Hand-over after my visit to a switchboard builder

They fit an energy meter to every 300 A feeder and need a current transformer that slips over a busbar and feeds a 5 A meter. They and their sister plants will take 50,000 a year.

**Measuring.** 300/5 A, class 0.5 at 2.5 VA, 50 Hz, to IEC 61869-2, with 120 % current all day. On a fault the meter must be protected (security factor FS 5). The boards are rated 18 kA for one second.

**The bars.** 690 V system, 720 V at its highest, 3 kV test for a minute. Bars lie flat: 20 x 5 up to 40 x 10 mm, and some 30 x 20. A few feeders use one insulated cable of up to 28 mm instead. Bars reach 85 °C in 40 °C air. One end is still free when the transformer goes on.

**Room.** Bars stand at 85 mm centres and fitters want 15 mm free between neighbours, so 70 mm wide at most. Along the bar there is 65 mm when it sits on the bar. It may weigh 350 g.

**Fixing.** It must hold on the bar itself, or on a mounting plate with M4 screws where there is a cable. It should resist 50 N, along the bar or straight off the plate. Tools reach it only from above.

**Wiring.** Copper wires of 1.5 to 4 mm². Each pole needs a second connection, for the earth and for shorting the secondary when a meter is changed. A 12 mm test finger must not reach live terminals. The utility seals the terminals, and fitters want to open them without tools. Plastics must be V-0.

**Price.** They pay about 12 euro, so our factory cost has to stay under 7 euro.

**Our means.** We have presses, moulding machines, winding and soldering benches, drilling and light machining. Regular suppliers do die casting, extrusion, resin casting, springs, plating, screws, circuit boards, cut foam and rubber.

# The design

**What 2.5 VA asks of the iron**

At 5 A, 2.5 VA is a burden of 0.1 ohm. The ratio fixes 60 turns. The winding adds about 0.07 ohm when warm, so the core must induce 5 x 0.17 = 0.85 V.

Because one bar end is free, the core can be an uncut ring. A split core would fit round a fixed bar, but its gaps raise the magnetising current, and that is the error class 0.5 limits. Nickel or nanocrystalline strip would lower the error further at several times the price. The 7 euro aim rules it out, so I wind grain-oriented steel strip, 0.23 mm thick.

A ring 3 mm thick and 32 mm long has about 3 x 32 x 0.95 = 91 mm² of iron. The flux density is 0.85 / (4.44 x 50 x 60 x 91e-6) = 0.7 T. Other shapes lose:
- A 2 mm build needs 48 mm of length. The body grows from 42 to 58 mm, and with 6.5 mm of clamp on each face that makes 71 mm, over the 65 allowed.
- A 6 mm build of 16 mm length shortens the body to 26 mm. Two terminal screws in line, with their plates, no longer fit between the faces.
- A 6 mm build at full length adds some 125 g of iron and breaks the 350 g limit. It would also saturate too late to protect the meter.

At 0.7 T the iron saturates near 1.9 / 0.7 = 2.7 times rated current, inside FS 5. In an 18 kA fault this also keeps the secondary far below the 300 A that the ratio would give.

**Winding back the core's error**

Two wires, 1.06 and 0.85 mm, are wound in hand. Together they have 1.45 mm² and carry 3.45 A/mm² at 5 A. They fit in one layer. The thin wire has one turn less. It holds 39 % of the copper, so the ratio shifts by 0.39 / 60 = 0.65 %, which offsets the core's magnetising loss.

**A window that sets the width**

The window is a 40.5 x 11 step for the wide bar, a 31 x 21 step for the 30 mm bars, and a 31 mm circle for the cable. A 16 x 31 step is added. The corners of the wide step settle the ring's bore: with the window tube, tape, wire and coating between, the core is 49 mm inside and 55 outside. Wound and taped it measures 58.6 mm, and the case comes to 62 mm wide.

Terminals beside the ring would add about 13 mm a side and pass the 70 mm limit. They go above it, one each side of a centre block, where a screwdriver reaches them from above.

**Keeping 690 V out of the winding**

Three layers of polyester tape, 0.15 mm in all, wrap the winding. This is solid insulation that doesn't depend on a tight weld. The window tube, 1.1 mm thick at the seam, is a second barrier. About 18 mm of case face lies between the window and the wire entries.

**One mould for both halves**

Resin casting would hold the ring firmly, but costs filling and curing time on 50,000 units. A tub with a lid needs two moulds. I split the case across the bar into two identical halves. At the seam each has a lip on the right and a rebate on the left, 0.8 mm high, so two alike nest and are welded ultrasonically.

The material is PC V0. It welds well and stays stiff at 85 °C, where ABS is close to softening. Everything pulls along the window, with 0.7° of draft on the deep walls. Outer walls are 1.2 mm and the faces 2.5 mm. Draft makes the window 0.26 mm a side wider at the seam, so bar and clamps bear on the thick faces and not on the weld.

**Clamping a bar from above**

A metal bracket across the face would put earth or floating metal close to a live bar. Instead each face carries a glass-filled nylon guide with an M4 screw, turned by a 2 mm hex key from above. A moulded tip, 10.5 mm long, insulates the screw from the bar.

I aim for 300 N a clamp, which takes about 0.25 x 4 mm x 300 N = 0.3 N m. Counting only the two lower ledges, grip is 2 x 300 x 0.15 = 90 N.

The screw stands 3.3 mm in front of the face, so its reaction tries to tip the guide. A tongue under the window roof takes the 300 N. Wings 21.5 mm higher bear on the face with 300 x 3.3 / 21.5 = 46 N. A T-head on rails and a hook keep the tongue in place.

The guide hangs 2.3 mm below the roof. A 28 mm cable therefore needs 30.3 mm of the 31, with the tip drawn fully into the guide. Downward, the tip reaches a 20 x 5 bar with over 6 mm of thread still engaged.

**Two wires a pole, with no loose parts**

Each pole is a 10 x 4 mm brass bar with two M4 screws. Wire under a bare screw head slips out, and loose washers get lost in a board. So each screw carries a captive plate that rises with it, 4.9 mm in seven turns. The wire enters a 3.25 mm channel between screw and ear. Tightened down without a wire, the heads end 67.2 mm above the base, just below the wire slots.

The slots are 14 x 5.5 mm. A 12 mm test finger tapers, so its tip can still enter by some 5 mm, but the lip of a raised plate lies 8.5 mm behind the face. Hinged covers shut the top. They latch on a springy tongue, open to 118° and have holes for a seal wire.

**Feet that travel with the product**

For plate mounting, two steel strips are stowed in slots in the base. Each is pushed out at one face, drops onto the plate and takes an M4 screw. Moulded ears would take the room along the bar on every unit, also on those clamped to a bar.

**Processes and bought parts**

At 50,000 a year the plastic pieces are injection moulded, and the plates and feet come from progressive dies. The clamp screw is cold headed. Terminals are sawn from stock bar, drilled and tapped. Pads are die-cut foam. Bought: M4 x 8 slotted pan head screws with a neck, DIN 137 spring washers and lead sleeving.

**Order of assembly**

1. Wind the coated core, tape it and check the ratio.
2. Stake plates and washers on the screws, fit them to the terminals and solder the leads in a jig.
3. Stick a pad in each half. Lay the wired ring and the covers in the rear half.
4. Close the front half and weld; test and mark.
5. Put each clamp screw, tip moulded on, into its guide from below. Slide the guides in, then the feet.

**Check against the brief**

- Class 0.5 at 2.5 VA: to be tested; I estimate an error of +0.15 to +0.3 % at rated current.
- FS 5: met on paper, at about 2.7. 18 kA for a second: to be tested.
- 120 % current at an 85 °C bar: to be tested. Copper loss is 36 x 0.07 = 2.5 W, a rise of roughly 14 K.
- 690 V and 3 kV: to be tested.
- Bars and 28 mm cable: met; the cable has 0.7 mm to spare.
- Width: met, 62 mm. Length on the bar: met, 55 mm. Mass: met, 300 g.
- 50 N along the bar: 90 N when freshly tightened; to be tested after the plastic has settled.
- 50 N off the plate: to be tested, because the slot's lip is only 1.1 mm thick.
- M4 plate fixing, tools from above, wire sizes and second connections: met.
- Test finger: met on paper; its tip stops some 3 mm short of a raised plate. Sealing: met, by the holes in each cover. Opening by hand: about 10 N estimated, to be tested.
- V-0: met by the moulded pieces if their grades hold it at 0.8 mm, the wall of the guide's tube; to be tested for the tape, foam and sleeving.
- Factory cost: not costed. One case mould, silicon steel and a welded case without resin serve it.

Weak spots:
- There is no spring in the clamp, and 50 N along the bar needs 56 % of its force to remain. The plastics creep at 85 °C, so a spring must be added, or the buyer asked whether retightening at service will do.
- The window's tight corners may see some 36 MPa locally, an estimate to be tested. PC doesn't bear that for years at 85 °C, so their 0.5 mm radii must grow.
- The guide's hook lets go at an estimated 60 to 100 N, and the wings' 46 N already pulls on it. It must be made deeper than its 0.9 mm.
- The welded case cannot be repaired, and it has no water seal.
- An open secondary remains dangerous; the spare screws are there to short it, and the marking must carry a warning.

design.py (build123d, millimetres) builds the pieces and their assembly, and ends with product, the parts list, where each made piece names the folder of its shop programs. Its other words: bodies: what moves as one, the first standing still; joins: how the copies of a body hold; joints: a tree, each at 0 in the pose drawn; after: joints that move first; holds_by: the pair that keeps a setting, or hand, or load; stops: copies that meet at the end of a range; couples: gears, screws, belts and cables; order: each copy with the way it comes from, and how far; show: about six seconds of the product at work; stands: false if it is held, hung or bolted down; mounted: what a wall, door or bench holds; set: formed after fitting; comes_out: pulls right out; in_place: wound, tied or threaded where it sits; limbs: a latch, tab or flap that bends as part of its piece; yearly: how many are made in a year; spec: the ratings, loads, sizes and flows of such a product; turn: leaves its place by turning; tools: tool points with their payload; harnesses: wires and cables with their ends, holds and runs, cut to length.

FILE: design.py
"""Window-type busbar current transformer, 300 A / 5 A, class 0.5, 2.5 VA."""
from math import asin, atan2, cos, degrees, hypot, radians, sin, tan

from build123d import *


DRAFT = 0.7  # on the deep walls of all mouldings
BORE_DRAFT = 0.5  # in the clamp guides and on their tips
SLOPE = tan(radians(DRAFT))
PLAY, LEAD_IN = 0.1, 0.5  # a side, between moulded pieces; chamfer where they find each other

# Case; its outline holds at the seam, its window at the faces
WIDTH, HEIGHT, CORNER_R, EDGE_R = 62, 78, 1, 0.7
DEPTH = 42
WALL, FACE_WALL, THIN_WALL, ROOT_R = 1.2, 2.5, 1.1, 0.4  # the faces carry the clamps' force
STEP_W, STEP_H = 0.6, 0.8  # stepped joint for the ultrasonic weld
RIDGE_W, RIDGE_H, RIDGE_DRAFT = 0.4, 0.3, 30  # its energy director
FACE = DEPTH / 2
FLOOR = FACE - FACE_WALL
WINDOW_Z, CABLE_D, WINDOW_R = 33, 31, 0.5
# CT window for bars 40 x 10 and 30 x 20; an upright 30 x 15, or a cable over 28, needs the clamps pulled off
WINDOW_STEPS = [(40.5, 11), (31, 21), (16, 31)]
ROOF_Z = WINDOW_Z + WINDOW_STEPS[-1][1] / 2
FLARE = FACE * SLOPE  # it widens toward the seam, so that bar and clamps bear on the stiff faces and not on the weld
CHANNEL_W, CHANNEL_H, RAIL_W, RAIL_T, RAIL_END = 6.2, 2.7, 1.4, 1.4, 3.5  # T-slot in the window's roof for the clamps
SLOT_X, SLOT_Z, SLOT_W, SLOT_H, SLOT_R, SLOT_CHAMFER = 19.5, 70, 14, 5.5, 1.2, 1  # wire entries
BLOCK_X = 7.8  # half the block between the covers
SQUARE_W, SQUARE_H, SQUARE_Z = 2.5, 2.9, 74.3
NOTCH_Z, NOTCH_IN, NOTCH_MOUTH, NOTCH_R = 66, 3, 2.9, 1
OCTAGON, GROOVE_W, FIELD_D = 47, 1.5, 5
RELIEF, RELIEF_DRAFT = 0.45, 20  # depth and flanks of the grooves and round fields
FIELDS = [(-SLOT_X, 62.8), (SLOT_X, 62.8), (20, 12.8), (0, 4.8)]
FOOT_X, FOOT_W, FOOT_H = 22, 10, 3  # base slots
FOOT_Z = 1.1
GAP_X, GAP_W = 19, 2.3  # their openings below
LAND = 2.8  # their straight length at each face
BAY = 15  # half the width of the covers' bays; all inner bosses end here
BLIND = FACE - BAY - WALL  # depth of the side notches and the key's pocket
WELL_Z, WELL_WALL = 54, 1  # floor and walls of the terminal wells
CRADLE_X, CRADLE_H = 6, 4  # two ribs on which the wound ring lies
SILL_Z, KEEPER_X, KEEPER_T, KEEPER_TOP = 61.8, 29.2, 1, 67.5  # seat of a cover, and the wall behind its skirt
CATCH_Z, CATCH_H = 64.9, 2.4  # top and height of the opening in that wall for the latch
FENCE_X, FENCE_LOW, FENCE_TOP = 15.6, 59.5, 67  # a rib; between it and that wall the raised pressure plates cannot turn
LEAD_X, LEAD_Z, LEAD_L, LEAD_HOLE = 1.6, 64, 15, 3  # the leads and their way into the wells

# Wound ring
CORE_ID, CORE_OD, CORE_W, STRIP = 49, 55, 32, 0.23  # 0.7 T at rated current and burden
COAT = 0.25  # room for the epoxy on the core
PRIMARY_A, SECONDARY_A = 300, 5
TURNS = PRIMARY_A // SECONDARY_A
WIRES = (1.06, 0.85)  # two in hand; the thin one has a turn less, which gives back 0.65 % for the core's loss
LAYER = 1.4  # 1.14 over the enamel, and the bow that the wrap leaves
WRAP_T = 0.15  # three layers of polyester tape: solid insulation from the bar, whether the weld is tight or not
COIL_GAP = 1  # the first and last turn part across the whole ring; drawn only where the leads leave
CORE_R, BUILD = (CORE_OD + CORE_ID) / 4, (CORE_OD - CORE_ID) / 2
COIL_R = CORE_OD / 2 + COAT + LAYER
PAD_ID, PAD_OD, PAD_T = 46, 58, 1  # squeezed by 30 %

# Terminals: two M4 screws a pole, for 1.5 to 4 mm2, solid, stranded or in a ferrule
THREAD, PITCH = 4, 0.7
TERMINAL_X, TERMINAL_TOP, TERMINAL_W, TERMINAL_T, TERMINAL_R = 21.9, 63.5, 10, 4, 0.8
SEAT, LEDGE = FLOOR - 1, 1.5  # floor of the terminals' pockets and the hinge holes; wall under and beside a terminal
TERMINAL_L = 2 * SEAT - 6 * PLAY
TERMINAL_Z = TERMINAL_TOP - TERMINAL_T / 2
SCREW_Y, SOLDER_HOLE = 5.5, 2.2
PLATE_T, PLATE_L, PLATE_SPAN, PLATE_R, EAR_H = 0.8, 7.5, 10.5, 0.4, 3.5
PLATE_HOLE, PLATE_LUGS = 4.2, 3.4  # staked shut to this width round the screw's neck, so that the plate rises with the screw
LIP_Y, LIP_W, LIP_L, LIP_ANGLE = 4.7, 9.4, 2, 45  # raised, this lip faces the wire entry and leads the wire down
WASHER_D, WASHER_BORE, WASHER_T = 9, 4.3, 0.5
PAN_D, PAN_H, PAN_L, PAN_R, PAN_SLOT_W, PAN_SLOT_H, NECK_D, NECK_L = 8, 2.4, 8, 1.2, 1.2, 1, 3.2, 1.6
TERMINAL_TURNS, WIRE_TURNS = 9, 7  # to a screw's last thread; until a straight 4 mm2 wire goes from the entry under its plate

# Terminal covers
COVER_L, COVER_PROUD, COVER_R = 20.7, 0.2, 0.7
COVER_T, COVER_W = 1.4, 2 * BAY - 0.4
HINGE_X, HINGE_Z, HINGE_HOLE, HINGE_BOSS = 12.6, 75.3, 3, 5
PIN_D, PIN_L, LUG_R, LUG_T, RIB_L = 2.8, 2.6, 1.8, 1.5, 14
LATCH_W, SLIT_W, NAIL_GAP, BARB_W, BARB, OPENING_W = 9, 1.2, 1.2, 5, 1.1, 1.8
SEAL_X, SEAL_Y, SEAL_D = 12, 11, 2  # holes for a seal wire, which goes round the case's bar over a wire entry
LATCH_SWING, NOSE_H = 7, 0.4  # degrees that free the barb; land at a barb's nose
COVER_TOP = HEIGHT + COVER_PROUD - HINGE_Z  # these five from the hinge
COVER_OUT = WIDTH / 2 - HINGE_X
COVER_LOW = SILL_Z + BAY * SLOPE - HINGE_Z
BARB_TOP = CATCH_Z - PLAY - HINGE_Z
LATCH_ROOT = COVER_TOP - COVER_T - ROOT_R - PLAY
REST_X, REST_Z = HINGE_X - BLOCK_X - BAY * SLOPE, HEIGHT - HINGE_Z - BAY * SLOPE  # the block's edge, on which an open cover rests
COVER_SWING = round(180 - degrees(atan2(REST_Z, REST_X) + asin(COVER_TOP / hypot(REST_X, REST_Z))))

# Busbar clamps, one on each face
GUIDE_D, GUIDE_L, GUIDE_Z = 6.4, 30, 46.2
WING_W, WING_T, WING_Z = 11, 1.5, 70
GUIDE_OFF = 3.3  # from the screw's axis to the face
GUIDE_BORE, TAP_DRILL = 4.8, 3.3
KEY_W, KEY_T = 9, 1.3
TONGUE_W, TONGUE_GAP, TONGUE_TAPER = 6, 0.3, 1.4
TEE_L = 7  # the tongue's head, which runs on the rails
HOOK_H, HOOK_ANGLE = 0.9, 70  # a firm pull rides over its back
TIP_D, TIP_R, TIP_Z = 4.5, 0.2, 38.7
TIP_L, TIP_FLOOR = 10.5, 2.5  # its length is the creepage from bar to screw for 720 V
END_R, END_Z = 0.5, 76.7  # the screw goes in from below, so its top is no wider than its thread
SOCKET_AF, SOCKET_DEPTH = 2, 2.5
COLLAR_D, COLLAR_H = 4.4, 0.8  # stops the screw under the guide's thread, so that nothing pulls at the tip
STUB_D, STUB_CHAMFER = 2.5, 0.3  # knurled; the tip is moulded on it
STUB_L, BLANK_D = TIP_L - TIP_FLOOR, THREAD - 0.65 * PITCH
THREAD_Z = STUB_L + COLLAR_H + PITCH
CLAMP_L = END_Z - TIP_Z - TIP_FLOOR
NUT_LOW = TIP_L + COLLAR_H  # the tip goes right into the guide
NUT_HIGH = NUT_LOW + 2 * THREAD
TURNS_UP, TURNS_OUT = (GUIDE_Z - TIP_Z) / PITCH, (END_Z - GUIDE_Z - NUT_LOW) / PITCH
BAR_TURNS = 18  # down to a 20 x 5 bar

# Two cranked feet for the fitter's M4 screws, stowed in the base slots. For a panel each is pushed out, one at each face:
# its tab then drops off the slot's lip onto the panel, and its tongue lies on the slot's floor and holds the case down.
FOOT_T, FOOT_CORNER = 1, 1
FOOT_L, FOOT_OUT, FOOT_TAIL, FOLD_ANGLE, FOLD_R = DEPTH - 0.5, 16, 2.5, 20, 4
EYE_Y, EYE_W, EYE_L = 6, 4.5, 6.5  # slot for an M4 screw, from the tab's end
CRANK = FOOT_Z - PLAY  # a tenth short, so that the screw draws the case tight
HUMP, HUMP_FREE = 1.7, 3  # wedges a stowed foot; degrees that its crest is bent further than it sits
SIN, COS = sin(radians(FOLD_ANGLE)), cos(radians(FOLD_ANGLE))
CRANK_FLAT, HUMP_FLAT = ((rise - (2 * FOLD_R + FOOT_T) * (1 - COS)) / SIN for rise in (CRANK, HUMP))
CRANK_RUN, HUMP_RUN = ((2 * FOLD_R + FOOT_T) * SIN + flat * COS for flat in (CRANK_FLAT, HUMP_FLAT))
TAB_L = FOOT_OUT - CRANK_RUN
FOLDS = [(FOLD_ANGLE, CRANK_FLAT), (-FOLD_ANGLE, FOOT_L - FOOT_OUT - 2 * HUMP_RUN - FOOT_TAIL),  # each bend and the flat after it
         (FOLD_ANGLE, HUMP_FLAT), (-2 * FOLD_ANGLE, HUMP_FLAT), (FOLD_ANGLE, FOOT_TAIL)]
FOOT_TRAVEL, FOOT_TILT = FOOT_OUT + FACE - FOOT_L / 2, degrees(atan2(CRANK, FOOT_L - TAB_L))  # from stowed to the panel

LOW = (Align.CENTER, Align.MIN)
CORNER = (Align.MIN, Align.MIN)
UP = (Align.CENTER, Align.CENTER, Align.MIN)


def drafted(sketch, start, end, angle=DRAFT):
    """The sketch extruded from one height to another, narrowing by the angle (widening if it is negative)."""
    base, prisms = Plane.XY.offset(start), []
    for face in sketch.faces():
        with BuildPart() as prism:
            extrude(base * face, end - start, dir=(0, 0, 1))
            draft([f for f in prism.faces() if abs(f.normal_at().Z) < 0.5], base, angle if end > start else -angle)
        prisms.append(prism.part)
    return Part() + prisms


def outline():
    with BuildSketch() as sketch:
        RectangleRounded(WIDTH, HEIGHT, CORNER_R, align=LOW)
    return sketch.sketch


def window(rails=True):
    """With the channel in its roof, which two rails narrow to a T-slot."""
    with BuildSketch() as sketch:
        with Locations((0, WINDOW_Z)):
            for w, h in WINDOW_STEPS:
                RectangleRounded(w, h, WINDOW_R)
            Circle(CABLE_D / 2)
        with Locations((0, ROOF_Z)):
            Rectangle(CHANNEL_W, 2 * CHANNEL_H)
        if rails:
            with Locations((0, ROOF_Z)), GridLocations(CHANNEL_W - RAIL_W, 0, 2, 1):
                Rectangle(RAIL_W, RAIL_T, align=LOW, mode=Mode.SUBTRACT)
    return sketch.sketch


def tube(wall):
    """The window at the seam, with so much wall round it."""
    return offset(window(rails=False), FLARE + wall, kind=Kind.INTERSECTION, mode=Mode.PRIVATE)


def base_slots():
    """For the feet: a straight land at the mouth, and behind it they widen toward the seam."""
    with BuildSketch() as sketch:
        with Locations((FOOT_X, FOOT_Z)):
            Rectangle(FOOT_W, FOOT_H, align=LOW)
        Polygon((GAP_X, -FOOT_Z), (GAP_X + GAP_W - FOOT_Z, -FOOT_Z), (GAP_X + GAP_W + FOOT_Z, FOOT_Z), (GAP_X, FOOT_Z), align=None)
        mirror(about=Plane.YZ)
    return drafted(sketch.sketch, FACE - LAND, 0, -DRAFT) + extrude(Pos(0, 0, FACE) * sketch.sketch, LAND, dir=(0, 0, -1))


def squares():
    """The openings in line with the gaps in which the covers swing."""
    with BuildSketch() as sketch:
        with Locations((BLOCK_X, SQUARE_Z)):
            Rectangle(SQUARE_W, SQUARE_H, align=CORNER)
        mirror(about=Plane.YZ)
    return sketch.sketch


def pockets():
    """The blind recesses of the face: two side notches and the pocket for the guide's key."""
    with BuildSketch() as sketch:
        with Locations((WIDTH / 2 - NOTCH_IN, NOTCH_Z)):
            Trapezoid(NOTCH_MOUTH, NOTCH_IN, 80, rotation=90, align=(Align.CENTER, Align.MAX))
        fillet(sketch.vertices().group_by(Axis.X)[0], NOTCH_R)
        mirror(about=Plane.YZ)
        with Locations((0, WING_Z)):
            Rectangle(KEY_W + 4 * PLAY, WING_T)
    return sketch.sketch


def rooms():
    """The coil's room and the two terminal wells."""
    with BuildSketch() as well:
        with Locations((BLOCK_X, WELL_Z)):
            Rectangle(WIDTH / 2 - WALL - BLOCK_X, HEIGHT - WALL - WELL_Z, align=CORNER)
        with Locations((0, WINDOW_Z)):
            Circle(WIDTH / 2 - WALL + WELL_WALL, mode=Mode.SUBTRACT)
    with BuildSketch() as sketch:
        with Locations((0, WALL)):
            Rectangle(WIDTH / 2 - WALL, HEIGHT - 2 * WALL, align=CORNER)
        offset(well.sketch, WELL_WALL, kind=Kind.INTERSECTION, mode=Mode.SUBTRACT)
        add(well.sketch)
        with Locations((KEEPER_X - KEEPER_T, SILL_Z - WALL)):
            Rectangle(3 * WALL, KEEPER_TOP - SILL_Z + WALL, align=CORNER, mode=Mode.SUBTRACT)
        with Locations((FOOT_X, FOOT_Z + FOOT_H / 2)):
            RectangleRounded(FOOT_W + 2 * WALL, FOOT_H + 2 * WALL, WALL / 2, mode=Mode.SUBTRACT)
        with Locations((CRADLE_X, 0)):
            Rectangle(WALL, CRADLE_H, align=LOW, mode=Mode.SUBTRACT)
        mirror(about=Plane.YZ)
        add(tube(THIN_WALL), mode=Mode.SUBTRACT)
    return sketch.sketch


def bays():
    """The openings for the covers, each over the keeper wall and down its outside."""
    with BuildSketch() as sketch:
        Polygon((BLOCK_X, HEIGHT + 1), (BLOCK_X, KEEPER_TOP), (KEEPER_X, KEEPER_TOP), (KEEPER_X, SILL_Z),
                (WIDTH / 2 + 1, SILL_Z), (WIDTH / 2 + 1, HEIGHT + 1), align=None)
        mirror(about=Plane.YZ)
    return sketch.sketch


def seam(inset):
    """The right half of the seam, kept so far from every outside face."""
    with BuildSketch() as sketch:
        with Locations((0, inset)):
            Rectangle(WIDTH / 2 - inset, HEIGHT - 2 * inset, align=CORNER)
        add(tube(inset), mode=Mode.SUBTRACT)
        with Locations((FOOT_X, 0)):
            Rectangle(FOOT_W + 2 * (inset + PLAY), FOOT_Z + FOOT_H + inset + PLAY, align=LOW, mode=Mode.SUBTRACT)
    return sketch.sketch


def ridges(lip):
    """The energy directors on the lip of the outer wall and of the window's tube, as moulded; the weld melts them away."""
    near = STEP_W + PLAY / 2
    with BuildSketch() as bands:
        add(offset(outline(), -near, mode=Mode.PRIVATE) - offset(outline(), -near - RIDGE_W, mode=Mode.PRIVATE))
        add(tube(near + RIDGE_W) - tube(near))
    with BuildPart() as ridge:
        add(drafted(bands.sketch, -STEP_H, -STEP_H - RIDGE_H, RIDGE_DRAFT))
        extrude(bands.sketch - lip, 2 * STEP_H, dir=(0, 0, -1), mode=Mode.SUBTRACT)
    return ridge.part


def make_case_half():
    """X across, Y up from the base, Z from the seam to the face."""
    with BuildPart() as half:
        add(drafted(outline(), 0, FACE))
        fillet(half.edges().group_by(Axis.Z)[-1], EDGE_R)
        add(drafted(rooms(), 0, FLOOR), mode=Mode.SUBTRACT)
        floors = half.faces().filter_by(Plane.XY).group_by(Axis.Z)[-2]
        fillet(floors.sort_by(SortBy.AREA)[-1].edges(), ROOT_R)

        # Bosses on the floor: hinges, terminal pockets, and behind the blind recesses
        with BuildSketch(mode=Mode.PRIVATE) as bosses:
            with Locations((HINGE_X, HINGE_Z)):
                Circle(HINGE_BOSS / 2)
                Rectangle(HINGE_BOSS, HEIGHT - HINGE_Z, align=LOW)
            with Locations((TERMINAL_X, TERMINAL_Z + (WALL - LEDGE) / 2)):
                RectangleRounded(TERMINAL_W + 2 * LEDGE, TERMINAL_T + WALL + LEDGE, ROOT_R * 2)
            mirror(about=Plane.YZ)
            offset(pockets(), THIN_WALL, mode=Mode.ADD)
            with Locations((0, WING_Z)):
                Rectangle(2 * BLOCK_X - WELL_WALL, WING_T + 2 * THIN_WALL)
            offset(outline(), -STEP_W, mode=Mode.INTERSECT)
        add(drafted(bosses.sketch, BAY, FLOOR, -DRAFT))
        add(drafted(bays(), 0, BAY), mode=Mode.SUBTRACT)
        with BuildSketch(mode=Mode.PRIVATE) as fences:  # the leads pass between those of the two halves
            with Locations((FENCE_X, FENCE_LOW)):
                Rectangle(WELL_WALL, FENCE_TOP - FENCE_LOW, align=(Align.MAX, Align.MIN))
            mirror(about=Plane.YZ)
        add(drafted(fences.sketch, LEAD_HOLE / 2, FLOOR, -DRAFT))
        with BuildSketch(mode=Mode.PRIVATE) as seats:
            with Locations((HINGE_X, HINGE_Z)):
                Circle(HINGE_HOLE / 2)
            with Locations((TERMINAL_X, TERMINAL_Z)):
                RectangleRounded(TERMINAL_W + 3 * PLAY, TERMINAL_T + 3 * PLAY, TERMINAL_R + 2 * PLAY)
            mirror(about=Plane.YZ)
        add(drafted(seats.sketch, BAY, SEAT), mode=Mode.SUBTRACT)
        chamfer(half.edges(Select.LAST).group_by(Axis.Z)[0], LEAD_IN)

        # Openings
        add(drafted(window(), FACE, 0, -DRAFT), mode=Mode.SUBTRACT)
        add(drafted(tube(0), 0, RAIL_END), mode=Mode.SUBTRACT)  # the guide's hook catches the rails' ends
        add(drafted(squares(), 0, FACE), mode=Mode.SUBTRACT)
        add(drafted(pockets(), FACE, FACE - BLIND), mode=Mode.SUBTRACT)
        add(base_slots(), mode=Mode.SUBTRACT)
        with BuildSketch(Plane.XY.offset(FLOOR)):
            with Locations((-SLOT_X, SLOT_Z), (SLOT_X, SLOT_Z)):
                RectangleRounded(SLOT_W, SLOT_H, SLOT_R)
        extrude(amount=FACE_WALL, mode=Mode.SUBTRACT)
        chamfer(half.edges(Select.LAST).group_by(Axis.Z)[-1], SLOT_CHAMFER)
        with BuildSketch(Plane.YZ):  # for the leads
            with Locations((LEAD_Z, 0)):
                Circle(LEAD_HOLE / 2)
        extrude(amount=BLOCK_X + WALL / 2, both=True, mode=Mode.SUBTRACT)
        with Locations((0, CATCH_Z - CATCH_H / 2)), GridLocations(2 * KEEPER_X - KEEPER_T, 0, 2, 1):  # for the latches' barbs
            Box(2 * KEEPER_T, CATCH_H, BARB_W + 2 * LEAD_IN, mode=Mode.SUBTRACT)

        # Grooves and round fields of the face
        with BuildSketch(mode=Mode.PRIVATE) as relief:
            with Locations((0, WINDOW_Z)):
                RegularPolygon(OCTAGON / 2 + GROOVE_W, 8, major_radius=False, rotation=22.5)
                RegularPolygon(OCTAGON / 2, 8, major_radius=False, rotation=22.5, mode=Mode.SUBTRACT)
                with GridLocations(0, OCTAGON + GROOVE_W, 1, 2):
                    Rectangle(WIDTH + 2, GROOVE_W)
            with Locations(*FIELDS):
                Circle(FIELD_D / 2)
        add(drafted(relief.sketch, FACE, FACE - RELIEF, RELIEF_DRAFT), mode=Mode.SUBTRACT)

        # Weld joint: a lip with its ridge on the right and a rebate on the left, so that two like halves nest
        with BuildSketch(mode=Mode.PRIVATE) as lip:
            add(half.faces().filter_by(Plane.XY).group_by(Axis.Z)[0])
            add(seam(STEP_W), mode=Mode.INTERSECT)
        extrude(lip.sketch, STEP_H, dir=(0, 0, -1))
        extrude(seam(STEP_W - PLAY).mirror(Plane.YZ), STEP_H, dir=(0, 0, 1), mode=Mode.SUBTRACT)
        add(ridges(lip.sketch))
    return half.part


def make_core():
    """An uncut ring of wound strip."""
    with BuildPart() as core:
        with BuildSketch():
            Circle(CORE_OD / 2)
            Circle(CORE_ID / 2, mode=Mode.SUBTRACT)
        extrude(amount=CORE_W / 2, both=True)
    return core.part


def layer(under, thickness):
    """A layer all round the core, over what is already on it."""
    with BuildPart() as shell:
        with BuildSketch(Plane.XZ):
            with Locations((CORE_R, 0)):
                for out, mode in ((under + thickness, Mode.ADD), (under, Mode.SUBTRACT)):
                    RectangleRounded(BUILD + 2 * out, CORE_W + 2 * out, out, mode=mode)
        revolve(axis=Axis.Z)
    return shell.part


def make_winding():
    """The room that one layer of wire fills round the coated core."""
    with BuildPart() as winding:
        add(layer(COAT, LAYER))
        with Locations((0, COIL_R)):
            Box(COIL_GAP, 3 * LAYER, CORE_W / 3, mode=Mode.SUBTRACT)
    return winding.part


def make_coil_wrap():
    """Tape over the whole winding; the leads come out between its laps, on the side away from the window."""
    with BuildPart() as wrap:
        add(layer(COAT + LAYER, WRAP_T))
        with Locations((0, COIL_R)):
            Box(2 * (LEAD_X + LEAD_HOLE), 2 * LAYER, LEAD_HOLE, mode=Mode.SUBTRACT)
    return wrap.part


def make_pad():
    """Holds the wound ring from each end."""
    with BuildPart() as pad:
        with BuildSketch():
            Circle(PAD_OD / 2)
            Circle(PAD_ID / 2, mode=Mode.SUBTRACT)
        extrude(amount=PAD_T)
    return pad.part


def make_terminal():
    """A length of flat bar with two tapped holes, and a cross hole in which the lead is soldered."""
    with BuildPart() as terminal:
        Box(TERMINAL_W, TERMINAL_L, TERMINAL_T)
        fillet(terminal.edges().filter_by(Axis.Y), TERMINAL_R)
        with Locations((0, -SCREW_Y), (0, SCREW_Y)):
            Hole(THREAD / 2)
        with Locations(Plane.YZ):
            Hole(SOLDER_HOLE / 2)
    return terminal.part


def make_pressure_plate(lugs=PLATE_LUGS):
    """Its ears straddle the terminal, whose top is at z = 0; its lip faces the wire entry, toward +Y."""
    with BuildPart() as plate:
        with BuildSketch(Plane.XZ):
            with Locations((0, -EAR_H)):
                RectangleRounded(PLATE_SPAN + 2 * PLATE_T, 2 * (EAR_H + PLATE_T), PLATE_R + PLATE_T)
                RectangleRounded(PLATE_SPAN, 2 * EAR_H, PLATE_R, mode=Mode.SUBTRACT)
                Rectangle(2 * PLATE_SPAN, 2 * EAR_H, align=LOW, mode=Mode.INTERSECT)
        extrude(amount=PLATE_L / 2, both=True)
        with BuildSketch(Plane.YZ):
            with BuildLine():
                run = Line((0, PLATE_T / 2), (LIP_Y, PLATE_T / 2))
                bend = JernArc(run @ 1, run % 1, PLATE_R + PLATE_T / 2, LIP_ANGLE)
                PolarLine(bend @ 1, LIP_L, LIP_ANGLE)
            trace(line_width=PLATE_T)
        extrude(amount=LIP_W / 2, both=True)
        with BuildSketch():
            Circle(PLATE_HOLE / 2)
            Rectangle(PLATE_SPAN, lugs, mode=Mode.INTERSECT)
        extrude(amount=PLATE_T, mode=Mode.SUBTRACT)
    return plate.part


def make_spring_washer():
    """DIN 137 M4, drawn as a flat ring without its wave"""
    with BuildPart() as washer:
        Cylinder(WASHER_D / 2, WASHER_T, align=UP)
        Hole(WASHER_BORE / 2)
    return washer.part


def make_terminal_screw():
    """M4 x 8 with an ISO 1580 slotted pan head, and a neck on which washer and plate are captive."""
    with BuildPart() as screw:
        with Locations((0, 0, -PAN_L)):
            Cylinder(THREAD / 2, PAN_L - NECK_L, align=UP)
        chamfer(screw.edges().sort_by(Axis.Z)[0], 0.6 * PITCH)
        Cylinder(NECK_D / 2, NECK_L, align=(Align.CENTER, Align.CENTER, Align.MAX))
        Cylinder(PAN_D / 2, PAN_H, align=UP)
        fillet(screw.edges().sort_by(Axis.Z)[-1], PAN_R)
        with Locations((0, 0, PAN_H)):
            Box(PAN_SLOT_W, PAN_D, 2 * PAN_SLOT_H, mode=Mode.SUBTRACT)
    return screw.part


def cover_block():
    """The cover's outside, about its hinge, with X outward."""
    with BuildSketch() as plan:
        with Locations((COVER_OUT, 0)):
            Rectangle(COVER_L + 2 * (COVER_TOP - COVER_LOW) * SLOPE, COVER_W, align=(Align.MAX, Align.CENTER))
    return drafted(plan.sketch, COVER_LOW, COVER_TOP)


def barb_opening():
    """Runs from the barb up through the cover's top, for the steel that forms the barb."""
    with BuildSketch() as plan:
        with Locations((COVER_OUT - COVER_T - (BARB_TOP - COVER_LOW) * SLOPE, 0)):
            Rectangle(OPENING_W, BARB_W, align=(Align.MAX, Align.CENTER))
    return drafted(plan.sketch, BARB_TOP, COVER_TOP, -DRAFT)


def make_cover():
    under, inside, edge = COVER_TOP - COVER_T, COVER_OUT - COVER_T, COVER_W / 2 - PLAY * 2
    with BuildPart() as cover:
        add(cover_block())
        fillet(cover.edges().filter_by(Axis.Y).group_by(Axis.Z)[-1].sort_by(Axis.X)[-1], COVER_R)
        with BuildSketch(Plane.XZ) as hollow:
            Polygon((-COVER_L, COVER_LOW), (inside, COVER_LOW), (inside - (under - COVER_LOW) * SLOPE, under), (-COVER_L, under), align=None)
            fillet(hollow.vertices().group_by(Axis.Y)[-1].sort_by(Axis.X)[-1], ROOT_R)
        extrude(amount=COVER_W, both=True, mode=Mode.SUBTRACT)

        # Hinge lugs, which run out in ribs, and pins
        with BuildSketch(Plane.XZ.offset(edge)):
            Circle(LUG_R)
            Polygon((-LUG_R, 0), (0, -LUG_R), (RIB_L, under), (RIB_L, under + PLAY), (-LUG_R, under + PLAY), align=None)
        extrude(amount=-LUG_T)
        with BuildSketch(Plane.XZ.offset(edge)):
            Circle(PIN_D / 2)
        extrude(amount=PIN_L)
        chamfer(cover.edges().sort_by(Axis.Y)[0], LEAD_IN)
        mirror(about=Plane.XZ)
        with Locations((SEAL_X, -SEAL_Y, COVER_TOP), (SEAL_X, SEAL_Y, COVER_TOP)):
            Hole(SEAL_D / 2, COVER_T)

        # Latch: a tongue between two slits, with a gap for a fingernail under it and a barb behind
        with BuildSketch(Plane.YZ.offset(COVER_OUT)):
            with Locations((-(LATCH_W + SLIT_W) / 2, COVER_LOW), ((LATCH_W + SLIT_W) / 2, COVER_LOW)):
                Trapezoid(SLIT_W + 2 * (LATCH_ROOT - COVER_LOW) * SLOPE, LATCH_ROOT - COVER_LOW, 90 - DRAFT, align=LOW)
            with Locations((0, COVER_LOW)):
                Rectangle(LATCH_W + SLIT_W, NAIL_GAP, align=LOW)
        extrude(amount=-2 * COVER_T, mode=Mode.SUBTRACT)
        add(barb_opening(), mode=Mode.SUBTRACT)
        with BuildSketch(Plane.XZ):
            nose, low = KEEPER_X - BARB - HINGE_X, COVER_LOW + NAIL_GAP
            Polygon((inside + PLAY, low), (inside + PLAY, BARB_TOP), (nose, BARB_TOP), (nose, BARB_TOP - NOSE_H), align=None)
        extrude(amount=BARB_W / 2, both=True)
    return cover.part


def guide_bores():
    """For the tip from below, and for the key from above."""
    with BuildSketch() as mouth:
        Circle(GUIDE_BORE / 2)
    return drafted(mouth.sketch, 0, NUT_LOW, BORE_DRAFT), drafted(mouth.sketch, GUIDE_L, NUT_HIGH, BORE_DRAFT)


def make_clamp_guide(nut_d=THREAD):
    """Z up the screw's axis, Y toward the case."""
    wing_z, roof, tip = WING_Z - GUIDE_Z, ROOF_Z - GUIDE_Z, GUIDE_OFF + FACE - TONGUE_GAP
    with BuildPart() as guide:
        # Wings, tangent to the tube, which bear on the face, and the key between them
        with BuildSketch(mode=Mode.PRIVATE) as wing:
            with Locations((GUIDE_OFF, wing_z)):
                Rectangle(GUIDE_D, WING_T, align=(Align.MAX, Align.CENTER))
        add(Plane.YZ * drafted(wing.sketch, 0, WING_W / 2))
        with BuildSketch():
            reach = hypot(WING_W / 2, GUIDE_OFF)
            touch = atan2(GUIDE_OFF, WING_W / 2) - radians(90) + asin(GUIDE_D / 2 / reach)
            Polygon((0, 0), (GUIDE_D / 2 * cos(touch), GUIDE_D / 2 * sin(touch)), (WING_W / 2, GUIDE_OFF), (0, GUIDE_OFF), align=None)
        extrude(amount=GUIDE_L, mode=Mode.INTERSECT)
        with BuildSketch(mode=Mode.PRIVATE) as key:
            with Locations((GUIDE_OFF + BLIND - 3 * PLAY, wing_z)):
                Rectangle(BLIND, KEY_T, align=(Align.MAX, Align.CENTER))
        add(Plane.YZ * drafted(key.sketch, 0, KEY_W / 2))
        mirror(about=Plane.YZ)

        Cylinder(GUIDE_D / 2, GUIDE_L, align=UP)
        Box(TONGUE_W, GUIDE_OFF, wing_z, align=(Align.CENTER, Align.MIN, Align.MIN))  # spine

        # Tongue: it bears under the window's roof, and its springy end hooks behind the rails
        with BuildSketch(Plane.YZ):
            hook = GUIDE_OFF + FACE - RAIL_END
            crest = hook + HOOK_H / tan(radians(HOOK_ANGLE))
            Polygon((0, 0), (2 * GUIDE_OFF, 0), (tip, TONGUE_TAPER), (tip, roof - NOSE_H), (crest + NOSE_H, roof + HOOK_H), (crest, roof + HOOK_H),
                    (hook, roof), (0, roof), align=None)
        extrude(amount=TONGUE_W / 2, both=True)

        # Its T-head lies over the rails, so that the tongue cannot drop out of its catch
        with BuildSketch(Plane.XZ.offset(-GUIDE_OFF)):
            with Locations((0, roof)):
                Rectangle(TONGUE_W - 2 * RAIL_W, CHANNEL_H, align=LOW)
            with Locations((0, roof + RAIL_T + PLAY)):
                Rectangle(TONGUE_W, CHANNEL_H - RAIL_T - PLAY, align=LOW)
        extrude(amount=-TEE_L)
        chamfer(guide.edges(Select.LAST).filter_by(Axis.X).group_by(Axis.Y)[-1].sort_by(Axis.Z)[-3:], NOSE_H)
        add(guide_bores(), mode=Mode.SUBTRACT)
        Hole(nut_d / 2)
    return guide.part


def make_clamp_screw():
    """M4 socket set screw with a collar and a knurled stub, whose end is at z = 0."""
    with BuildPart() as screw:
        Cylinder(STUB_D / 2, STUB_L, align=UP)
        chamfer(screw.edges().sort_by(Axis.Z)[0], STUB_CHAMFER)
        with Locations((0, 0, STUB_L)):
            Cylinder(COLLAR_D / 2, COLLAR_H, align=UP)
            Cylinder(BLANK_D / 2, THREAD_Z - STUB_L, align=UP)
        with Locations((0, 0, THREAD_Z)):
            Cylinder(THREAD / 2, CLAMP_L - THREAD_Z, align=UP)
        fillet(screw.edges().sort_by(Axis.Z)[-1], END_R)
        with BuildSketch(Plane.XY.offset(CLAMP_L)):
            RegularPolygon(SOCKET_AF / 2, 6, major_radius=False)
        extrude(amount=-SOCKET_DEPTH, mode=Mode.SUBTRACT)
    return screw.part


def make_pressure_tip():
    """Insulates the clamp screw from the bar."""
    with BuildPart() as tip:
        Cone(TIP_D / 2, TIP_D / 2 - TIP_L * tan(radians(BORE_DRAFT)), TIP_L, align=UP)
        fillet(tip.edges().sort_by(Axis.Z)[0], TIP_R)
        add(Pos(0, 0, TIP_FLOOR) * make_clamp_screw(), mode=Mode.SUBTRACT)
    return tip.part


def make_foot():
    """Y from the end of the tab, whose underside is at z = 0, over the crank and along the tongue to its hump and tail."""
    with BuildPart() as foot:
        with BuildSketch(Plane.YZ):
            with BuildLine():
                run = Line((0, FOOT_T / 2), (TAB_L, FOOT_T / 2))
                for turn, flat in FOLDS:
                    bend = JernArc(run @ 1, run % 1, FOLD_R + FOOT_T / 2, turn)
                    run = Line(bend @ 1, bend @ 1 + (bend % 1) * flat)
            trace(line_width=FOOT_T)
        extrude(amount=FOOT_W / 2 - PLAY, both=True)
        ends = foot.edges().filter_by(Axis.Z).group_by(Axis.Y)
        fillet(ends[0] + ends[-1], FOOT_CORNER)
        with BuildSketch():
            with Locations((0, EYE_Y)):
                SlotOverall(EYE_L, EYE_W, rotation=90)
        extrude(amount=FOOT_T, mode=Mode.SUBTRACT)
    return foot.part


SIDES = [Rot(0, 0, 0), Rot(0, 0, 180)]  # front or right, then rear or left
HALVES = [side * Rot(90, 0, 0) for side in SIDES]
RINGS = [half * Pos(0, WINDOW_Z) for half in HALVES]
CLAMPS = [side * Pos(0, -FACE - GUIDE_OFF) for side in SIDES]
SCREWS = [side * Pos(TERMINAL_X, 0, TERMINAL_TOP) * end * Pos(0, SCREW_Y) for side in SIDES for end in SIDES]
TAILS = [side * Pos(FOOT_X, FOOT_L / 2, FOOT_Z) for side in SIDES]

if __name__ == "__main__":
    half, pad, cover, foot = make_case_half(), make_pad(), make_cover(), make_foot()
    terminal, plate, washer, screw = make_terminal(), make_pressure_plate(), make_spring_washer(), make_terminal_screw()
    guide, clamp_screw, tip = make_clamp_guide(), make_clamp_screw(), make_pressure_tip()
    assembly = Compound(children=[
        *[at * half for at in HALVES],  # Case half
        RINGS[0] * make_core(),  # Core-1
        RINGS[0] * make_winding(),  # Winding-1
        RINGS[0] * make_coil_wrap(),  # Coil wrap-1
        *[at * Pos(0, 0, FLOOR - PAD_T) * pad for at in RINGS],  # Pad
        *[at * Pos(TERMINAL_X, 0, TERMINAL_Z) * terminal for at in SIDES],  # Terminal
        *[at * plate for at in SCREWS],  # Pressure plate
        *[at * Pos(0, 0, PLATE_T) * washer for at in SCREWS],  # Spring washer
        *[at * Pos(0, 0, PLATE_T + WASHER_T) * screw for at in SCREWS],  # Terminal screw
        *[at * Pos(HINGE_X, 0, HINGE_Z) * cover for at in SIDES],  # Cover
        *[at * Pos(0, 0, GUIDE_Z) * guide for at in CLAMPS],  # Clamp guide
        *[at * Pos(0, 0, TIP_Z + TIP_FLOOR) * clamp_screw for at in CLAMPS],  # Clamp screw
        *[at * Pos(0, 0, TIP_Z) * tip for at in CLAMPS],  # Pressure tip
        *[at * Rot(-FOOT_TILT, 0, 0) * Pos(0, -FOOT_L, -CRANK) * foot for at in TAILS],  # Foot
    ])

PAIR = [(1, 1), (2, -1)]  # copy, and the sign of its side
FOUR = range(1, 5)
CASE_BLACK = "#3c3c3a plastic"


def screw_steps(n):
    return [{"put": [f"Terminal screw-{n}"]}, *[{"put": [f"{piece}-{n}"], "from": [0, 0, -1], "travel": 12} for piece in ("Spring washer", "Pressure plate")]]


def terminal_steps(n):
    return [{"put": [f"Terminal-{n}"]}, *[{"put": [f"@screw {k}"], "from": [0, 0, 1], "travel": 12} for k in (2 * n - 1, 2 * n)]]


def clamp_steps(n):
    return [{"group": f"spindle {n}", "steps": [{"put": [f"Clamp screw-{n}"]}, {"put": [f"Pressure tip-{n}"], "from": [0, 0, -1], "travel": 12}]},
            {"group": f"clamp {n}", "steps": [{"put": [f"Clamp guide-{n}"]}, {"put": [f"@spindle {n}"], "from": [0, 0, -1], "travel": 35}]}]


product = {
    "name": "Busbar current transformer 300/5 A",
    "yearly": 50000,
    "pieces": {
        "Case half": {"folder": "case_half", "material": "PC V0", "finish": CASE_BLACK},
        "Core": {"folder": "core", "material": "grain-oriented electrical steel", "finish": "blue epoxy"},
        "Winding": {"folder": "winding", "material": "copper winding", "finish": "copper"},
        "Coil wrap": {"folder": "coil_wrap", "material": "insulation winding", "finish": "yellow plastic"},
        "Pad": {"folder": "pad", "material": "foam", "finish": "grey foam"},
        "Terminal": {"folder": "terminal", "material": "brass C360", "finish": "tin"},
        "Pressure plate": {"folder": "pressure_plate", "material": "steel DC01", "finish": "zinc steel", "set": True},
        "Spring washer": {"bought": "DIN137 M4"},
        "Terminal screw": {"bought": "captive slotted pan head screw M4x8", "material": "steel", "finish": "zinc steel", "grams": 1.4,
                           "threads": [{"male": True, "d": THREAD, "pitch": PITCH, "from": [0, 0, -NECK_L], "to": [0, 0, -PAN_L]}]},
        "Cover": {"folder": "cover", "material": "PC V0", "finish": "#b01e23 plastic"},
        "Clamp guide": {"folder": "clamp_guide", "material": "PA6-GF30 V0", "finish": CASE_BLACK,
                        "threads": [{"male": False, "d": THREAD, "pitch": PITCH, "from": [0, 0, NUT_LOW], "to": [0, 0, NUT_HIGH]}]},
        "Clamp screw": {"folder": "clamp_screw", "material": "cold-heading steel C10C", "finish": "zinc steel",
                        "threads": [{"male": True, "d": THREAD, "pitch": PITCH, "from": [0, 0, THREAD_Z], "to": [0, 0, CLAMP_L]}]},
        "Pressure tip": {"folder": "pressure_tip", "material": "PA6-GF30 V0", "finish": CASE_BLACK},
        "Foot": {"folder": "foot", "material": "spring steel", "finish": "zinc steel"},
    },
    "bodies": {
        "case": ["Case half-1"],
        **{f"cover {n}": [f"Cover-{n}"] for n, _ in PAIR},
        **{f"clamp {n}": [f"Clamp screw-{n}", f"Pressure tip-{n}"] for n, _ in PAIR},
        **{f"terminal screw {n}": [f"Terminal screw-{n}"] for n in FOUR},
        **{f"plate {n}": [f"Pressure plate-{n}", f"Spring washer-{n}"] for n in FOUR},
        **{f"foot {n}": [f"Foot-{n}"] for n, _ in PAIR},
    },
    "joins": [
        ["Case half-1", "Case half-2", "weld"],  # ultrasonic; the ridges that melt are drawn whole, inside the other half
        *[[f"Pad-{n}", f"Case half-{n}", "glue"] for n, _ in PAIR],  # self-adhesive
        *[[f"Clamp guide-{n}", f"Case half-{n}", "snap"] for n, _ in PAIR],  # comes off again with a pull of some 60 N
        *[[f"Pressure tip-{n}", f"Clamp screw-{n}", "overmould"] for n, _ in PAIR],  # on the knurl, which is drawn plain
    ],
    "limbs": [{"name": f"latch {n}", "of": f"Cover-{n}", "at": [s * (HINGE_X + COVER_OUT - COVER_T / 2), 0, HINGE_Z + LATCH_ROOT], "axis": [0, -s, 0], "range": [0, LATCH_SWING],
               "box": [[COVER_OUT - COVER_T - OPENING_W, -(LATCH_W + SLIT_W) / 2, COVER_LOW], [COVER_OUT + 1, (LATCH_W + SLIT_W) / 2, LATCH_ROOT]]} for n, s in PAIR],
    "joints": [
        *[{"name": f"cover {n}", "type": "hinge", "on": "case", "moves": f"cover {n}", "at": [s * HINGE_X, 0, HINGE_Z], "axis": [0, -s, 0],
           "range": [0, COVER_SWING], "after": {f"latch {n}": LATCH_SWING}, "holds_by": [f"Cover-{n}", "Case half-1"]} for n, s in PAIR],
        *[{"name": f"clamp {n}", "type": "screw", "on": "case", "moves": f"clamp {n}", "at": [0, -s * (FACE + GUIDE_OFF), GUIDE_Z], "axis": [0, 0, -1],
           "pitch": PITCH, "range": [-360 * TURNS_UP, 360 * TURNS_OUT], "comes_out": True} for n, s in PAIR],
        *[{"name": f"plate {n}", "type": "slide", "on": "case", "moves": f"plate {n}", "at": list(at.position), "axis": [0, 0, 1],
           "range": [0, HEIGHT - TERMINAL_TOP], "comes_out": True} for n, at in zip(FOUR, SCREWS)],
        *[{"name": f"terminal screw {n}", "type": "hinge", "on": f"plate {n}", "moves": f"terminal screw {n}", "at": list(at.position), "axis": [0, 0, -1],
           "range": [-360 * TERMINAL_TURNS, 0], "after": {f"cover {(n + 1) // 2}": COVER_SWING}} for n, at in zip(FOUR, SCREWS)],
        *[{"name": f"foot {n}", "type": "turn-slide", "on": "case", "moves": f"foot {n}", "at": list(at.position), "axis": [0, -s, 0], "about": [s, 0, 0],
           "range": {"slide": [0, FOOT_L], "turn": [0, FOOT_TILT]}, "after": {f"foot {n}.slide": FOOT_TRAVEL}, "comes_out": True,
           "holds_by": [f"Foot-{n}", f"Case half-{3 - n}"]} for (n, s), at in zip(PAIR, TAILS)],
    ],
    "couples": [{"follows": f"plate {n}", "drive": f"terminal screw {n}", "ratio": -PITCH / 360, "between": [f"Terminal-{(n + 1) // 2}", f"Terminal screw-{n}"]} for n in FOUR],
    "stops": [
        *[{"joint": f"cover {n}", "at": at, "between": [f"Cover-{n}", "Case half-1"]} for n, _ in PAIR for at in (0, COVER_SWING)],
        *[{"joint": f"clamp {n}", "at": -360 * TURNS_UP, "between": [f"Clamp screw-{n}", f"Clamp guide-{n}"]} for n, _ in PAIR],
        *[{"joint": f"plate {n}", "at": 0, "between": [f"Pressure plate-{n}", f"Terminal-{(n + 1) // 2}"]} for n in FOUR],
    ],
    "order": [
        {"group": "ring", "steps": [{"put": ["Core-1"]}, *[{"put": [copy], "in_place": "wound"} for copy in ("Winding-1", "Coil wrap-1")]]},
        *[{"group": f"screw {n}", "steps": screw_steps(n)} for n in FOUR],
        *[{"group": f"terminal {n}", "steps": terminal_steps(n)} for n, _ in PAIR],
        # Ring and terminals lie in a jig while the leads are soldered
        {"group": "wired ring", "steps": [{"put": ["@ring"]}, *[{"put": [f"@terminal {n}"], "from": [s, 0, 0], "travel": 20} for n, s in PAIR]]},
        *clamp_steps(1), *clamp_steps(2),
        {"group": "front", "steps": [{"put": ["Case half-1"]}, {"put": ["Pad-1"], "from": [0, 1, 0], "travel": 25}]},
        {"put": ["Case half-2"]},  # in a nest, whose fingers hold terminals and covers upright until the front half has found them
        *[{"put": put, "from": [0, -1, 0], "travel": 45} for put in (["Pad-2"], ["@wired ring"], ["Cover-1", "Cover-2"], ["@front"])],
        *[{"put": [f"@clamp {n}"], "from": [0, -s, 0], "travel": 25} for n, s in PAIR],
        *[{"put": [f"Foot-{n}"], "from": [0, -s, 0], "travel": 45} for n, s in PAIR],
    ],
    "harnesses": [  # the winding's own two wires in a sleeve, as one lead
        {"name": f"Lead S{n}", "after": f"@terminal {n}",
         "ends": {"coil": {"on": "Winding-1", "by": "lead", "at": [s * LEAD_X, 0, WINDOW_Z + COIL_R], "out": [s, 0, 0.7]},
                  "pole": {"on": f"Terminal-{n}", "by": "solder", "at": [s * (TERMINAL_X - TERMINAL_W / 2), 0, TERMINAL_Z], "out": [-s, 0, 0.3]}},
         "runs": [["coil", LEAD_L, [s * (BLOCK_X - WELL_WALL / 2), 0, LEAD_Z], "pole"]],
         "wires": [[f"S{n}", "coil.1", "pole.1", "1.5 mm2 PTFE white", SECONDARY_A]]} for n, s in PAIR],
    "show": [
        {"move": {f"foot {n}.slide": FOOT_TRAVEL for n, _ in PAIR}, "seconds": 0.6},
        {"move": {f"foot {n}.turn": FOOT_TILT for n, _ in PAIR}, "seconds": 0.2},
        {"move": {"clamp 1": 360 * BAR_TURNS, "clamp 2": 360 * BAR_TURNS}, "seconds": 1.2},
        {"move": {"latch 1": LATCH_SWING, "latch 2": LATCH_SWING}, "seconds": 0.3},
        {"move": {"cover 1": COVER_SWING, "cover 2": COVER_SWING}, "seconds": 1},
        {"move": {f"terminal screw {n}": -360 * WIRE_TURNS for n in FOUR}, "seconds": 0.8},
        {"move": {f"terminal screw {n}": 0 for n in FOUR}, "seconds": 0.8},
        {"move": {"cover 1": 0, "cover 2": 0}, "seconds": 1},
        {"move": {"latch 1": 0, "latch 2": 0}, "seconds": 0.3},
    ],
    "stands": False,
    "mounted": [f"Case half-{n}" for n, _ in PAIR],  # on the bar, or down on a panel
    "spec": {"volts": 720, "amps": PRIMARY_A, "hz": 50, "ka": 18, "watts_lost": 1.6, "cooling": "AN", "ip": 20,
             "size": [WIDTH, None, HEIGHT], "grams": 300,
             "mates": [[f"Case half-{n}", f"CT window {bar}", [0, -s * FACE, WINDOW_Z], [0, -s, 0]] for n, s in PAIR for bar in (40, 30)],
             # Both clamps, the wires and any screws in the feet are undone before it slides off the dead bar; one clamp is named
             "swap": {"pull": [0, -1, 0], "grip": "Case half-1", "release": "clamp 1", "live": False, "tools": True},
             "loads": [*[{"on": f"Pressure tip-{n}", "newtons": 300, "way": [0, 0, 1]} for n, _ in PAIR],  # 0.3 N m at the key
                       {"joint": "terminal screw 1", "newton_metres": 1.2}]},
}
